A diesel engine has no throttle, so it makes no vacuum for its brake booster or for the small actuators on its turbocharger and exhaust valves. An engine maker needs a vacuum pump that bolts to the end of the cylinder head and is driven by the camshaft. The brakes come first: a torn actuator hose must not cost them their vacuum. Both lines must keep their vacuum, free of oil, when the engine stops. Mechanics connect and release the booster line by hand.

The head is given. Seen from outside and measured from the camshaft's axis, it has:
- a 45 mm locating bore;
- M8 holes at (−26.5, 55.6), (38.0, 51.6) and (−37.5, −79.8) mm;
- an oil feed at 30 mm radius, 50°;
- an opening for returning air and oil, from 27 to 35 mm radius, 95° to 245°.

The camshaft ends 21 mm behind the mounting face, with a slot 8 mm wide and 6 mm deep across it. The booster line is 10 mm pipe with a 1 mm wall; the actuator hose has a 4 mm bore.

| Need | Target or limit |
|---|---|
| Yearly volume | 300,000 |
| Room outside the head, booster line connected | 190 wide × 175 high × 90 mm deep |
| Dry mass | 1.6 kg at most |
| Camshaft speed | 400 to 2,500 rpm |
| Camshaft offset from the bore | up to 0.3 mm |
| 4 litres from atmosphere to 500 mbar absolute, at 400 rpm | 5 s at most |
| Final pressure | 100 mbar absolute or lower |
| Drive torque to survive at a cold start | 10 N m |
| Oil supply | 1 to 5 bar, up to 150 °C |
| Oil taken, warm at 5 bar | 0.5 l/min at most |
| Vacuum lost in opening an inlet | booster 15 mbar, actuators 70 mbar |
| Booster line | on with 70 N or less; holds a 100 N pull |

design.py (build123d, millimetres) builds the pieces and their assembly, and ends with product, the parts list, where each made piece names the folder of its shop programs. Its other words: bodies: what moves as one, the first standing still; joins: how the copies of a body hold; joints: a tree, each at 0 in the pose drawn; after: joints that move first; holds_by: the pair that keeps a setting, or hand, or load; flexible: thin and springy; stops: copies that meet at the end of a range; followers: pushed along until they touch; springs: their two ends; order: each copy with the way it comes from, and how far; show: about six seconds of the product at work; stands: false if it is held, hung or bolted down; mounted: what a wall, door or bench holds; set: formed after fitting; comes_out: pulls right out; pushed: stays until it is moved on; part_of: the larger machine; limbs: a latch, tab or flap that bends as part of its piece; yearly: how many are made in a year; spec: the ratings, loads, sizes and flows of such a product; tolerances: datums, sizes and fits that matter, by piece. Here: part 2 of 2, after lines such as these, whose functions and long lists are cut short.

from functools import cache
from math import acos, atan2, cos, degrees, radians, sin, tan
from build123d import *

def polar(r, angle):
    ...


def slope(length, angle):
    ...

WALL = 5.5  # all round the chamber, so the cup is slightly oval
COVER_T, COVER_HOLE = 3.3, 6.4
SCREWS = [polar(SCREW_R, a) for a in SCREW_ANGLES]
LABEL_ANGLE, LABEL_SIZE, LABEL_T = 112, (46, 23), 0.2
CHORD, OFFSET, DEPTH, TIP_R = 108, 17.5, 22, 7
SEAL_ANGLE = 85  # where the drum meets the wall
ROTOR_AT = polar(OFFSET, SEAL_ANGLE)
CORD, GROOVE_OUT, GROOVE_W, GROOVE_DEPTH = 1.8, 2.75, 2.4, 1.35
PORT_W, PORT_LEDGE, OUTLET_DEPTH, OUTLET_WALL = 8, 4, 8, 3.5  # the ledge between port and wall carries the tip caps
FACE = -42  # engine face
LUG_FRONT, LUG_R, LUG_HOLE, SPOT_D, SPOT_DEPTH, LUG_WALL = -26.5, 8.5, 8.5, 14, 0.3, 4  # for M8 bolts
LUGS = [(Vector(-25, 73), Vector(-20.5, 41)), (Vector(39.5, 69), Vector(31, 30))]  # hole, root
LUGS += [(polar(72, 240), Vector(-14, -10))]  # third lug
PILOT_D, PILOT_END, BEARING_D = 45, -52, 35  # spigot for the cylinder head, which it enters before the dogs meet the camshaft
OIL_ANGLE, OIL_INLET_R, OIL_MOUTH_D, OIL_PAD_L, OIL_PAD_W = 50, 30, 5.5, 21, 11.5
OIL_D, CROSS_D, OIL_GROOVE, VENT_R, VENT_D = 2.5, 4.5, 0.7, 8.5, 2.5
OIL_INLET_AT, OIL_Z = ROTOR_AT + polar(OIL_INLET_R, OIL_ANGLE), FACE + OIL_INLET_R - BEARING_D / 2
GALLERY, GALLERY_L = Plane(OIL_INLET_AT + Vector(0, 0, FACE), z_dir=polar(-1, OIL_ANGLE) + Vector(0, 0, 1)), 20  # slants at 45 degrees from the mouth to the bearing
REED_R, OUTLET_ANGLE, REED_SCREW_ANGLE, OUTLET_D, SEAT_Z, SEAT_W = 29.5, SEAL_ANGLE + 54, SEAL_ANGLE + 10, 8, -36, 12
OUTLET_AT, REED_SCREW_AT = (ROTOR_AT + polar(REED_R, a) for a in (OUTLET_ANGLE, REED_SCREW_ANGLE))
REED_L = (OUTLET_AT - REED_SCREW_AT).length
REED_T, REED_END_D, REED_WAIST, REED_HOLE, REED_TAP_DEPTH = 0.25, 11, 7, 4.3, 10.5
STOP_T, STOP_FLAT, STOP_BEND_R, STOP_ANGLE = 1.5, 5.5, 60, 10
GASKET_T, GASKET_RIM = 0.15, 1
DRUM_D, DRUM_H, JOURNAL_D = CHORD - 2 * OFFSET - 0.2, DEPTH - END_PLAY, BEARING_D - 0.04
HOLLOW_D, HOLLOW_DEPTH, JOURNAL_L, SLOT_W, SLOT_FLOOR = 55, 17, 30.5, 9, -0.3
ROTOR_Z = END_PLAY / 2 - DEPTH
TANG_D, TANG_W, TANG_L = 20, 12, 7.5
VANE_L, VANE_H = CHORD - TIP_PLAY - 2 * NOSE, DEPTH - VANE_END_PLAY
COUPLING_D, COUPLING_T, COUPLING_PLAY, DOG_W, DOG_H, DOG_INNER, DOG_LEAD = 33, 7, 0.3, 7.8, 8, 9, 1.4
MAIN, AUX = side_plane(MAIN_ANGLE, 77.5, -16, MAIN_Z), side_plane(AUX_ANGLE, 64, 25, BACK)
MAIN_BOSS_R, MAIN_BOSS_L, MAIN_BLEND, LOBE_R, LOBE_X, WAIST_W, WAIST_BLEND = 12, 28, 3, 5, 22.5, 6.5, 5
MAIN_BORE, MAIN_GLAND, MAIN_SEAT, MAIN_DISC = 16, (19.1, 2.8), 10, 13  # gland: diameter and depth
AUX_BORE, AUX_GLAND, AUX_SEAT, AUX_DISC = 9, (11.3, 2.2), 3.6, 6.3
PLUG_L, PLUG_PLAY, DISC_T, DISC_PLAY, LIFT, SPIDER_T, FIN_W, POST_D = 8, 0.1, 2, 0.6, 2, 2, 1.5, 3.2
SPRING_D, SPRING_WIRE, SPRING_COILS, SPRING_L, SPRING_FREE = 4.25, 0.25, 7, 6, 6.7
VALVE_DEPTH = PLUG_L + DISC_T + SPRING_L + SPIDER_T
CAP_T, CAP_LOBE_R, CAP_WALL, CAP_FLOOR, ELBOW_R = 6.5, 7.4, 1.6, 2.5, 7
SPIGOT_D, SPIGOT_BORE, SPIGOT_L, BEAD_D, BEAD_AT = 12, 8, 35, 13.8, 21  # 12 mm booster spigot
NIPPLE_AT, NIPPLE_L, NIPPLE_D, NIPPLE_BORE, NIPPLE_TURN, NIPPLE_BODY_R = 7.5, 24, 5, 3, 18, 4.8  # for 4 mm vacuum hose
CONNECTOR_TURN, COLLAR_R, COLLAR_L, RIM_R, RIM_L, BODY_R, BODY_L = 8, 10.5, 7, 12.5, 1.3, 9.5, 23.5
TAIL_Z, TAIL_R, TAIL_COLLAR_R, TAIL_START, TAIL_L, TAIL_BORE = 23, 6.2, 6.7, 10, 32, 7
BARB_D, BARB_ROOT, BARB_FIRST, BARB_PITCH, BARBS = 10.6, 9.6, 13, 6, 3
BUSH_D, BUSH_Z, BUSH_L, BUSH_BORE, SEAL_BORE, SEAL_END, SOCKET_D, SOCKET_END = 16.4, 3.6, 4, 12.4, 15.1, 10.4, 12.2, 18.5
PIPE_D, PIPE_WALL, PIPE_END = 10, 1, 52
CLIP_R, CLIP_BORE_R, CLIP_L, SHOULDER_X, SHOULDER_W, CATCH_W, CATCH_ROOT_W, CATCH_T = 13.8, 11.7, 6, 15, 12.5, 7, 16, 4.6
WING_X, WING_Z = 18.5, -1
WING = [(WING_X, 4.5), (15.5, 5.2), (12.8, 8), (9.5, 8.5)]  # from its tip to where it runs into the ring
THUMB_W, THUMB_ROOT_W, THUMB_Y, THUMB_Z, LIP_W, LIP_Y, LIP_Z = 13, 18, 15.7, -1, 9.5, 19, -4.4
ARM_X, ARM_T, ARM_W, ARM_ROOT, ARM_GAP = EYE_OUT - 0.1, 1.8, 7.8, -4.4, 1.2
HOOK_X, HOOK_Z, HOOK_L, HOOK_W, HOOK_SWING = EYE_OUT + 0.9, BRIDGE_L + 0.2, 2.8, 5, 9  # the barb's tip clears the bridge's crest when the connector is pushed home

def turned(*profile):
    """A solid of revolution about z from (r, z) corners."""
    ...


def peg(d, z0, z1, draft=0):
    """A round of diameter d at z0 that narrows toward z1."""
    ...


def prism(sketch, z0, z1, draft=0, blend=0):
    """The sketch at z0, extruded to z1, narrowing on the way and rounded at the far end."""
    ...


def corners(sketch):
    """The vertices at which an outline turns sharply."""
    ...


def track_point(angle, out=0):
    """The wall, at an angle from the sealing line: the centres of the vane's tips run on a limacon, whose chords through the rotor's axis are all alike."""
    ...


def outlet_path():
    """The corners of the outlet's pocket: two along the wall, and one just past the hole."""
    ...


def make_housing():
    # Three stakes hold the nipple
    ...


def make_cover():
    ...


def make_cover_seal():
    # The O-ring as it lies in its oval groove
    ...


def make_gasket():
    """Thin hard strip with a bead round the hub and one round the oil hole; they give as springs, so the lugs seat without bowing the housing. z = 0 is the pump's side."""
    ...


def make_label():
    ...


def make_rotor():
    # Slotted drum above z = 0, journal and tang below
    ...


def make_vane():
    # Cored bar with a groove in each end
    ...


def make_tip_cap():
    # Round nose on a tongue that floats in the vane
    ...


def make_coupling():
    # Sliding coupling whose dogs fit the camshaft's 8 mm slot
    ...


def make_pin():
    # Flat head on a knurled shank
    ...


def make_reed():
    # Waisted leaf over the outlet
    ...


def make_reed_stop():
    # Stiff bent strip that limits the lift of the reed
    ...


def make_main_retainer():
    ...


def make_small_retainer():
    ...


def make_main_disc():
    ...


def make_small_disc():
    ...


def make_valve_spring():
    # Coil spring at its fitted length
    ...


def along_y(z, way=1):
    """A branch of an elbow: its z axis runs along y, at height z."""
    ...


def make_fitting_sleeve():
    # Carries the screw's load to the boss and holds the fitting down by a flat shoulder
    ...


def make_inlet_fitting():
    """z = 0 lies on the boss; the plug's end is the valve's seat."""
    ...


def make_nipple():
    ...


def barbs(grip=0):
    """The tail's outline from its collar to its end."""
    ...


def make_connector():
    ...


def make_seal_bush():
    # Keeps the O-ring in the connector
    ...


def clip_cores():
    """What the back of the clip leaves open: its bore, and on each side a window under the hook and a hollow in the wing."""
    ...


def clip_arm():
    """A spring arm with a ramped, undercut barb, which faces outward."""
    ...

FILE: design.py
def make_lock_clip():
    """It stays on the spigot. Its hooks spring out over the connector's bridges; pushing the connector home and pinching their heads lets it go."""
    catch = SPIGOT_D / 2 + 0.2
    with BuildPart() as clip:
        # Ring, with a shoulder under each bridge
        with BuildSketch(mode=Mode.PRIVATE) as ring:
            Circle(CLIP_R)
            RectangleRounded(2 * SHOULDER_X, SHOULDER_W, 2.5)
        add(prism(ring.sketch, -CLIP_L, 0, 1))

        # Wings that flare into the ring, the stepped tab on top and a plain one below; the tabs stiffen the ring behind the catches
        with BuildSketch(mode=Mode.PRIVATE) as wings:
            half = WING[::-1] + [(x, -y) for x, y in WING]
            Polygon(*half, *((-x, -y) for x, y in half), align=None)
            fillet(wings.vertices().group_by(lambda v: round(abs(v.X), 1))[-1], 0.8)
            fillet(corners(wings), 2.5)
        add(prism(wings.sketch, -CLIP_L, WING_Z, 2))
        for turn, root, width, height, z in ((0, THUMB_ROOT_W, THUMB_W, THUMB_Y, THUMB_Z), (0, LIP_W + 2, LIP_W, LIP_Y, LIP_Z), (180, THUMB_ROOT_W, THUMB_W, THUMB_Y, THUMB_Z)):
            with BuildSketch(mode=Mode.PRIVATE) as step:
                Polygon((-root / 2, CLIP_R / 2), (root / 2, CLIP_R / 2), (width / 2, height), (-width / 2, height), align=None)
                fillet(step.vertices().group_by(Axis.Y)[-1], 0.8)
            add(Rot(0, 0, turn) * prism(step.sketch, -CLIP_L, z, 3))

        # Arms, rooted at the back of two pockets so that they are long enough to bend
        with BuildSketch(mode=Mode.PRIVATE) as pockets:
            RectangleRounded(2 * (ARM_X + ARM_GAP), ARM_W + 2 * ARM_GAP, 1)
        add(prism(pockets.sketch, 0, ARM_ROOT, 1), mode=Mode.SUBTRACT)
        with PolarLocations(0, 2):
            add(clip_arm())
        add(clip_cores(), mode=Mode.SUBTRACT)

        # Catches behind the bead, with their lead-in and a broad root
        with BuildSketch(mode=Mode.PRIVATE) as slab:
            with PolarLocations(0, 2):
                Polygon((CATCH_W / 2, 0), (CATCH_W / 2, 9), (CATCH_ROOT_W / 2, 11.5), (0, 2 * CLIP_R), (-CATCH_ROOT_W / 2, 11.5), (-CATCH_W / 2, 9), (-CATCH_W / 2, 0), align=None)
        add(turned((catch, 0), (catch, 3 - CATCH_T), (catch + 1.1, 1 - CATCH_T), (CLIP_R - 0.5, -CATCH_T), (CLIP_R - 0.5, 0)) & prism(slab.sketch, 0, -CATCH_T))
    return clip.part


def make_pipe():
    """The stub of the booster pipe, as it sits over the barbs."""
    r, swell = PIPE_D / 2, BARB_ROOT / 2 + PIPE_WALL
    waves = [p for k in range(BARBS) for p in ((swell + 0.45, BARB_FIRST + k * BARB_PITCH + 1), (swell + 0.15, BARB_FIRST + k * BARB_PITCH + 4.3))]
    inside = barbs(0.15) + [(r - PIPE_WALL, TAIL_L + 6), (r - PIPE_WALL, PIPE_END)]
    with BuildPart() as pipe:
        with BuildSketch(Plane.XZ):
            with BuildLine():
                Polyline((swell + 0.1, TAIL_START + 0.3), *inside, (r, PIPE_END))
                Spline((swell + 0.1, TAIL_START + 0.3), *waves, (swell - 0.2, TAIL_L), (r + 0.1, TAIL_L + 8), (r, PIPE_END))
            make_face()
        revolve()
        split(bisect_by=Plane((0, 0, PIPE_END - 3), z_dir=(0, -0.55, 1)), keep=Keep.BOTTOM)
    return pipe.part


def make_o_ring(bore, cord):
    with BuildPart() as ring:
        Torus((bore + cord) / 2, cord / 2)
    return ring.part


def make_cover_screw():
    """ISO 14583 M6 x 16, with a T30 socket."""
    with BuildPart() as screw:
        add(peg(12, 0, 4.6))
        fillet(screw.edges().sort_by(Axis.Z)[-1], 1.8)
        add(peg(6, 0, -16))
        with BuildSketch(Plane.XY.offset(4.6)) as socket:
            Circle(2.8)
            with PolarLocations(3.15, 6):
                Circle(1.15, mode=Mode.SUBTRACT)
        extrude(amount=-2.4, mode=Mode.SUBTRACT)
    return screw.part


def hex_screw(profile, top, flats, deep):
    with BuildPart() as screw:
        add(turned(*profile))
        with BuildSketch(Plane.XY.offset(top)):
            RegularPolygon(flats / 2, 6, major_radius=False)
        extrude(amount=-deep, mode=Mode.SUBTRACT)
    return screw.part


def make_fitting_screw():
    """ISO 10642 M5 x 16, tightened to 4 N m on its sleeve."""
    return hex_screw([(0, 0), (5.6, 0), (2.5, -3.1), (2.5, -16), (0, -16)], 0, 3, 1.9)


def make_reed_screw():
    # ISO 7380 M4 x 8
    return hex_screw([(0, 2.2), (1.6, 2.2), (3.45, 0.9), (3.8, 0.3), (3.8, 0), (2, 0), (2, -8), (0, -8)], 2.2, 2.5, 1.3)


HEIGHT = LUG_R + GASKET_RIM - LUGS[2][0].Y
POSE = Pos(0, 0, HEIGHT) * Rot(90, 0, 0)
ROTOR = POSE * Pos(ROTOR_AT) * Rot(0, 0, SEAL_ANGLE - 90) * Pos(0, 0, ROTOR_Z)
VANE = ROTOR * Pos(0, 0, DRUM_H / 2)
REED = POSE * Plane(REED_SCREW_AT + Vector(0, 0, SEAT_Z), x_dir=OUTLET_AT - REED_SCREW_AT, z_dir=(0, 0, -1)).location
MAIN_PLACE, AUX_PLACE = POSE * MAIN.location, POSE * AUX.location
CONNECTOR = POSE * Pos(MAIN.from_local_coords((0, BEAD_AT - 0.05, CAP_T))) * Rot(0, 0, CONNECTOR_TURN)
SPIDER = Pos(0, 0, SPIDER_T - VALVE_DEPTH) * Rot(0, 0, 45)

if __name__ == "__main__":
    cover_screw, tip_cap, valve_spring = make_cover_screw(), make_tip_cap(), make_valve_spring()
    assembly = Compound(children=[
        POSE * make_housing(),  # Housing-1
        POSE * make_cover(),  # Cover-1
        *[POSE * Pos(at) * Pos(0, 0, COVER_T) * cover_screw for at in SCREWS],  # Cover screw
        POSE * Pos(0, 0, CORD / 2 - GROOVE_DEPTH) * make_cover_seal(),  # Cover seal-1
        POSE * Pos(0, 0, FACE) * make_gasket(),  # Gasket-1
        POSE * make_label(),  # Label-1
        ROTOR * make_rotor(),  # Rotor-1
        VANE * make_vane(),  # Vane-1
        *[VANE * Rot(0, 0, a) * Pos(VANE_L / 2, 0) * tip_cap for a in (0, 180)],  # Tip cap
        ROTOR * Pos(0, 0, -JOURNAL_L - (TANG_L - COUPLING_T) / 2) * make_coupling(),  # Coupling-1
        ROTOR * Pos(0, 0, -JOURNAL_L - TANG_L) * make_pin(),  # Coupling pin-1
        REED * make_reed(),  # Reed-1
        REED * Pos(0, 0, REED_T) * make_reed_stop(),  # Reed stop-1
        REED * Pos(0, 0, REED_T + STOP_T) * make_reed_screw(),  # Reed screw-1
        MAIN_PLACE * SPIDER * make_main_retainer(),  # Main retainer-1
        AUX_PLACE * SPIDER * make_small_retainer(),  # Small retainer-1
        *[place * SPIDER * valve_spring for place in (MAIN_PLACE, AUX_PLACE)],  # Valve spring
        MAIN_PLACE * Pos(0, 0, -PLUG_L - DISC_T) * make_main_disc(),  # Main valve disc-1
        AUX_PLACE * Pos(0, 0, -PLUG_L - DISC_T) * make_small_disc(),  # Small valve disc-1
        MAIN_PLACE * make_inlet_fitting(),  # Inlet fitting-1
        MAIN_PLACE * Pos(0, 0, -MAIN_GLAND[1] / 2) * make_o_ring(MAIN_BORE, 2),  # Fitting seal-1
        MAIN_PLACE * Pos(LOBE_X, 0) * make_fitting_sleeve(),  # Fitting sleeve-1
        MAIN_PLACE * Pos(LOBE_X, 0, CAP_T - 0.1) * make_fitting_screw(),  # Fitting screw-1
        AUX_PLACE * Rot(0, 0, NIPPLE_TURN) * make_nipple(),  # Nipple-1
        AUX_PLACE * Pos(0, 0, -AUX_GLAND[1] / 2) * make_o_ring(AUX_BORE, 1.5),  # Nipple seal-1
        CONNECTOR * make_connector(),  # Connector-1
        CONNECTOR * Pos(0, 0, BUSH_Z) * make_seal_bush(),  # Seal bush-1
        CONNECTOR * Pos(0, 0, (BUSH_Z + BUSH_L + SEAL_END) / 2) * make_o_ring(SPIGOT_D, 2),  # Connector seal-1
        CONNECTOR * make_lock_clip(),  # Lock clip-1
        CONNECTOR * along_y(TAIL_Z, -1).location * make_pipe(),  # Pipe stub-1
    ])


def spot(place, *xyz):
    return list((place * Pos(*xyz)).position)


def way(place, *xyz):
    return list((place * Pos(*xyz)).position - place.position)


def made(folder, material, finish):
    return {"folder": folder, "material": material, "finish": finish}


def put(copies, place, z=1, travel=40):
    return {"put": copies, "from": way(place, 0, 0, z), "travel": travel}

def check_valve(name, place):
    return {"name": name, "type": "slide", "on": "frame", "moves": name, "at": spot(place, 0, 0, -PLUG_L), "axis": way(place, 0, 0, -1), "range": [0, LIFT], "holds_by": "load"}

def valve_spring_ends(copy, body, place):
    return {"copy": copy, "from": ["frame", spot(place * SPIDER, 0, 0, 0)], "to": [body, spot(place * SPIDER, 0, 0, SPRING_L)]}


def hook(name, side):
    inner, outer = sorted((side * (ARM_X - ARM_T - 0.3), side * (HOOK_X + 0.05)))
    half = (ARM_W + ARM_GAP) / 2
    return {"name": name, "of": "Lock clip-1", "box": [[inner, -half, ARM_ROOT + 0.1], [outer, half, HOOK_Z + HOOK_L + 1]],
            "at": spot(CONNECTOR, side * (ARM_X - ARM_T / 2), 0, ARM_ROOT), "axis": way(CONNECTOR, 0, -side, 0), "range": [0, HOOK_SWING]}


def air(start, end, valve, lift, bore):
    return {"of": "air", "bar": 0.9, "in": start, "out": end, "open": {valve: lift}, "shut": {valve: 0}, "bore": bore}


NEW_CELL, FULL_CELL = (spot(POSE, *track_point(a, -PORT_LEDGE) - Vector(0, 0, DEPTH / 2)) for a in (-65, 180))
BLACK, REED_ROOT = "#1c1c1e plastic", STOP_FLAT + slope(STOP_BEND_R + STOP_T, STOP_ANGLE / 2)
product = {
    "name": "Brake vacuum pump",
    "yearly": 300000,
    "part_of": "diesel engine",
    "stands": False,
    "mounted": ["Housing-1"],
    "pieces": {
        "Housing": made("housing", "aluminium A380", "aluminium") | {"set": True},
        "Cover": made("cover", "steel DC01", "#706f6a phosphated steel"),
        "Gasket": made("gasket", "stainless spring steel 301", "black ptfe") | {"flexible": True},
        "Rotor": made("rotor", "sintered steel", "steel"),
        "Vane": made("vane", "PPS-GF40", "#4a3b2a plastic"),
        "Tip cap": made("tip_cap", "bakelite", BLACK),
        "Coupling": made("coupling", "sintered steel", "blackened steel"),
        "Coupling pin": made("coupling_pin", "cold-heading steel C10C", "steel"),
        "Reed": made("reed", "stainless spring steel 301", "stainless steel") | {"flexible": True},
        "Reed stop": made("reed_stop", "structural steel S355", "zinc steel"),
        "Main retainer": made("main_retainer", "PA6-GF30", BLACK),
        "Small retainer": made("small_retainer", "PA6-GF30", BLACK),
        "Valve spring": made("valve_spring", "stainless steel 304", "stainless steel"),
        "Main valve disc": made("main_disc", "rubber FKM", "black rubber"),
        "Small valve disc": made("small_disc", "rubber FKM", "black rubber"),
        "Inlet fitting": made("inlet_fitting", "PA6-GF30", BLACK),
        "Fitting sleeve": made("fitting_sleeve", "cold-heading steel C10C", "zinc steel"),
        "Nipple": made("nipple", "PA6-GF30", "#2c2e2e plastic"),
        "Connector": made("connector", "PA6-GF30", BLACK),
        "Seal bush": made("seal_bush", "PA6-GF30", BLACK),
        "Lock clip": made("lock_clip", "acetal (POM)", "#f2c412 plastic"),
        "Cover screw": {"bought": "six-lobe pan head screw ISO 14583 M6x16 with locking patch", "material": "bolt steel 23MnB4", "finish": "zinc steel",
                        "threads": [{"male": True, "d": 6, "pitch": 1, "from": [0, 0, 0], "to": [0, 0, -16]}]},
        "Fitting screw": {"bought": "ISO10642 M5x16 with locking patch", "finish": "zinc steel"},
        "Reed screw": {"bought": "ISO7380 M4x8 with locking patch"},
        "Cover seal": {"bought": "O-ring 115 x 1.8 FKM", "material": "rubber FKM", "finish": "black rubber"},
        "Fitting seal": {"bought": "ORING 16x2", "material": "rubber FKM"},
        "Nipple seal": {"bought": "ORING 9x1.5", "material": "rubber FKM"},
        "Connector seal": {"bought": "ORING 12x2", "material": "rubber FKM"},
        "Pipe stub": {"bought": "polyester elastomer vacuum pipe 10 x 1", "material": "TPE", "finish": BLACK},
        "Label": {"bought": "self-adhesive label 46 x 23", "material": "PET", "finish": "#f1eee2 plastic"},
    },
    "bodies": {
        "frame": ["Housing-1"],
        "rotor": ["Rotor-1", "Coupling-1", "Coupling pin-1"],  # the coupling also slides 0.6 each way on the tang
        "vane": ["Vane-1", "Tip cap-1", "Tip cap-2"],  # the caps also float outward by the tip play
        "main valve": ["Main valve disc-1"],
        "small valve": ["Small valve disc-1"],
        "clip": ["Lock clip-1"],
        "hose end": ["Connector-1", "Seal bush-1", "Connector seal-1", "Pipe stub-1"],
    },
    "joins": [
        ["Coupling pin-1", "Rotor-1", "press"],  # the knurl stands 0.1 over the hole and is drawn plain
        ["Main retainer-1", "Housing-1", "press"],  # both fits only locate: the plug above shuts each retainer in
        ["Small retainer-1", "Housing-1", "press"],
        ["Housing-1", "Nipple-1", "stake"],
        ["Gasket-1", "Housing-1", "clamp"],  # three claws spring against the pilot
        ["Label-1", "Housing-1", "glue"],
        ["Seal bush-1", "Connector-1", "weld"],  # ultrasonic; its shear lip is drawn as melted down
        ["Pipe stub-1", "Connector-1", "press"],  # over three barbs
        ["Lock clip-1", "Inlet fitting-1", "snap"],
    ],
    "joints": [
        {"name": "drive", "type": "hinge", "on": "frame", "moves": "rotor", "at": spot(ROTOR, 0, 0, -JOURNAL_L / 2), "axis": way(ROTOR, 0, 0, -1)},
        {"name": "vane", "type": "slide", "on": "rotor", "moves": "vane", "at": spot(VANE, 0, 0, 0), "axis": way(VANE, 1, 0, 0), "range": [-OFFSET, OFFSET]},
        check_valve("main valve", MAIN_PLACE),
        check_valve("small valve", AUX_PLACE),
        {"name": "swivel", "type": "hinge", "on": "frame", "moves": "clip", "at": spot(CONNECTOR, 0, 0, 0), "axis": way(CONNECTOR, 0, 0, 1), "holds_by": ["Connector seal-1", "Inlet fitting-1"]},
        {"name": "hose", "type": "slide", "on": "clip", "moves": "hose end", "at": spot(CONNECTOR, 0, 0, SEAL_END), "axis": way(CONNECTOR, 0, 0, 1), "range": [0, SPIGOT_L - BEAD_AT + 2],
         "comes_out": True, "after": {"left hook": HOOK_SWING, "right hook": HOOK_SWING}, "holds_by": ["Lock clip-1", "Connector-1"]},
    ],
    "followers": [{"joint": "vane", "between": ["Tip cap-1", "Housing-1"], "pushed": True}],  # the wall pushes each cap in turn
    "limbs": [hook("left hook", -1), hook("right hook", 1),
              {"name": "reed", "of": "Reed-1", "box": [[REED_ROOT, -REED_END_D, -1], [REED_L + REED_END_D, REED_END_D, 1]], "at": spot(REED, REED_ROOT, 0, REED_T), "axis": way(REED, 0, -1, 0), "range": [0, STOP_ANGLE]}],
    "stops": [
        {"joint": "main valve", "at": 0, "between": ["Main valve disc-1", "Inlet fitting-1"]},
        {"joint": "main valve", "at": LIFT, "between": ["Main valve disc-1", "Main retainer-1"]},
        {"joint": "small valve", "at": 0, "between": ["Small valve disc-1", "Nipple-1"]},
        {"joint": "small valve", "at": LIFT, "between": ["Small valve disc-1", "Small retainer-1"]},
        {"joint": "reed", "at": STOP_ANGLE, "between": ["reed", "Reed stop-1"]},
    ],
    "springs": [valve_spring_ends("Valve spring-1", "main valve", MAIN_PLACE), valve_spring_ends("Valve spring-2", "small valve", AUX_PLACE)],
    "order": [
        {"put": ["Housing-1"]},
        *[put([copy], REED) for copy in ("Reed-1", "Reed stop-1", "Reed screw-1")],
        *[put([copy], MAIN_PLACE) for copy in ("Main retainer-1", "Valve spring-1", "Main valve disc-1", "Fitting seal-1", "Inlet fitting-1", "Fitting sleeve-1", "Fitting screw-1")],
        *[put([copy], AUX_PLACE) for copy in ("Small retainer-1", "Valve spring-2", "Small valve disc-1", "Nipple seal-1", "Nipple-1")],
        put(["Rotor-1"], POSE, travel=70),
        *[put([copy], POSE, -1) for copy in ("Coupling-1", "Coupling pin-1")],
        {"group": "vane set", "steps": [
            {"put": ["Vane-1"]},
            {"put": ["Tip cap-1"], "from": way(VANE, 1, 0, 0), "travel": 10},
            {"put": ["Tip cap-2"], "from": way(VANE, -1, 0, 0), "travel": 10}]},
        *[put([copy], POSE) for copy in ("@vane set", "Cover seal-1", "Cover-1")],
        put([f"Cover screw-{k + 1}" for k in range(len(SCREWS))], POSE),
        put(["Gasket-1"], POSE, -1),
        {"put": ["Label-1"], "from": way(POSE, *polar(1, LABEL_ANGLE)), "travel": 30},
        put(["Lock clip-1"], CONNECTOR),
        {"group": "hose end", "steps": [
            {"put": ["Connector-1"]},
            *[put([copy], CONNECTOR, -1) for copy in ("Connector seal-1", "Seal bush-1")],
            {"put": ["Pipe stub-1"], "from": way(CONNECTOR, 0, -1, 0), "travel": 35}]},
        put(["@hose end"], CONNECTOR),
    ],
    "tolerances": {  # the bored bearing and the ground journal keep 0.04 to 0.07 of play; chamber depth, drum and vane are gauged, so that neither is pinched when hot
        "Housing": {"datums": [list(track_point(180, WALL - 1)), [ROTOR_AT.X, ROTOR_AT.Y + BEARING_D / 2, FACE]],
                    "features": [{"at": [ROTOR_AT.X, ROTOR_AT.Y, FACE], "d": BEARING_D, "size": "H6", "ra": 0.8}, {"at": [0, -CHORD / 4, -DEPTH], "place": 0.015}]},
        "Rotor": {"datums": [[0, HOLLOW_D / 2, 0], [0, JOURNAL_D / 2, -JOURNAL_L / 2]],
                  "features": [{"at": [0, 0, -JOURNAL_L / 2], "d": JOURNAL_D, "size": "h5", "ra": 0.4},
                               *({"at": [0, side * (HOLLOW_D + DRUM_D) / 4, DRUM_H], "place": 0.01} for side in (1, -1))]},
        "Vane": {"datums": [[0, 0, -VANE_H / 2]], "features": [{"at": [0, 0, VANE_H / 2], "place": 0.015}]},
    },
    "spec": {
        "loads": [{"joint": "drive", "newton_metres": 10}, {"in": "Housing-1", "bar": 0.9},
                  {"on": "Connector-1", "newtons": 100, "way": way(CONNECTOR, 0, 0, 1), "at": spot(CONNECTOR, 0, 0, TAIL_Z)}],
        "flows": [
            air(spot(CONNECTOR, 0, 8 - PIPE_END, TAIL_Z), NEW_CELL, "main valve", LIFT, 5),
            air(spot(AUX_PLACE * Rot(0, 0, NIPPLE_TURN), 0, NIPPLE_L - 2, NIPPLE_AT), FULL_CELL, "small valve", LIFT, 2),
            {"of": "oil", "bar": 5, "in": spot(POSE * GALLERY.location, 0, 0, OIL_D), "out": spot(POSE, *ROTOR_AT + polar(BEARING_D / 2 + OIL_GROOVE / 2, OIL_ANGLE + 180) + Vector(0, 0, OIL_Z + 2)),
             "open": {"drive": SEAL_ANGLE - OIL_ANGLE}, "shut": {"drive": 0}, "bore": 0.5},
            air(spot(POSE, *outlet_path()[0] - Vector(0, 0, DEPTH + 2)), spot(POSE, *ROTOR_AT + polar(REED_R, OUTLET_ANGLE + 40) + Vector(0, 0, FACE + 2)), "reed", STOP_ANGLE, 5),
        ],
    },
    "show": [{"move": {"drive": 90 * k, "reed": STOP_ANGLE * (k % 2), "main valve": LIFT * (k < 8), "small valve": LIFT * (7 < k < 12)}, "seconds": 0.5, "steady": True} for k in range(1, 13)],
}
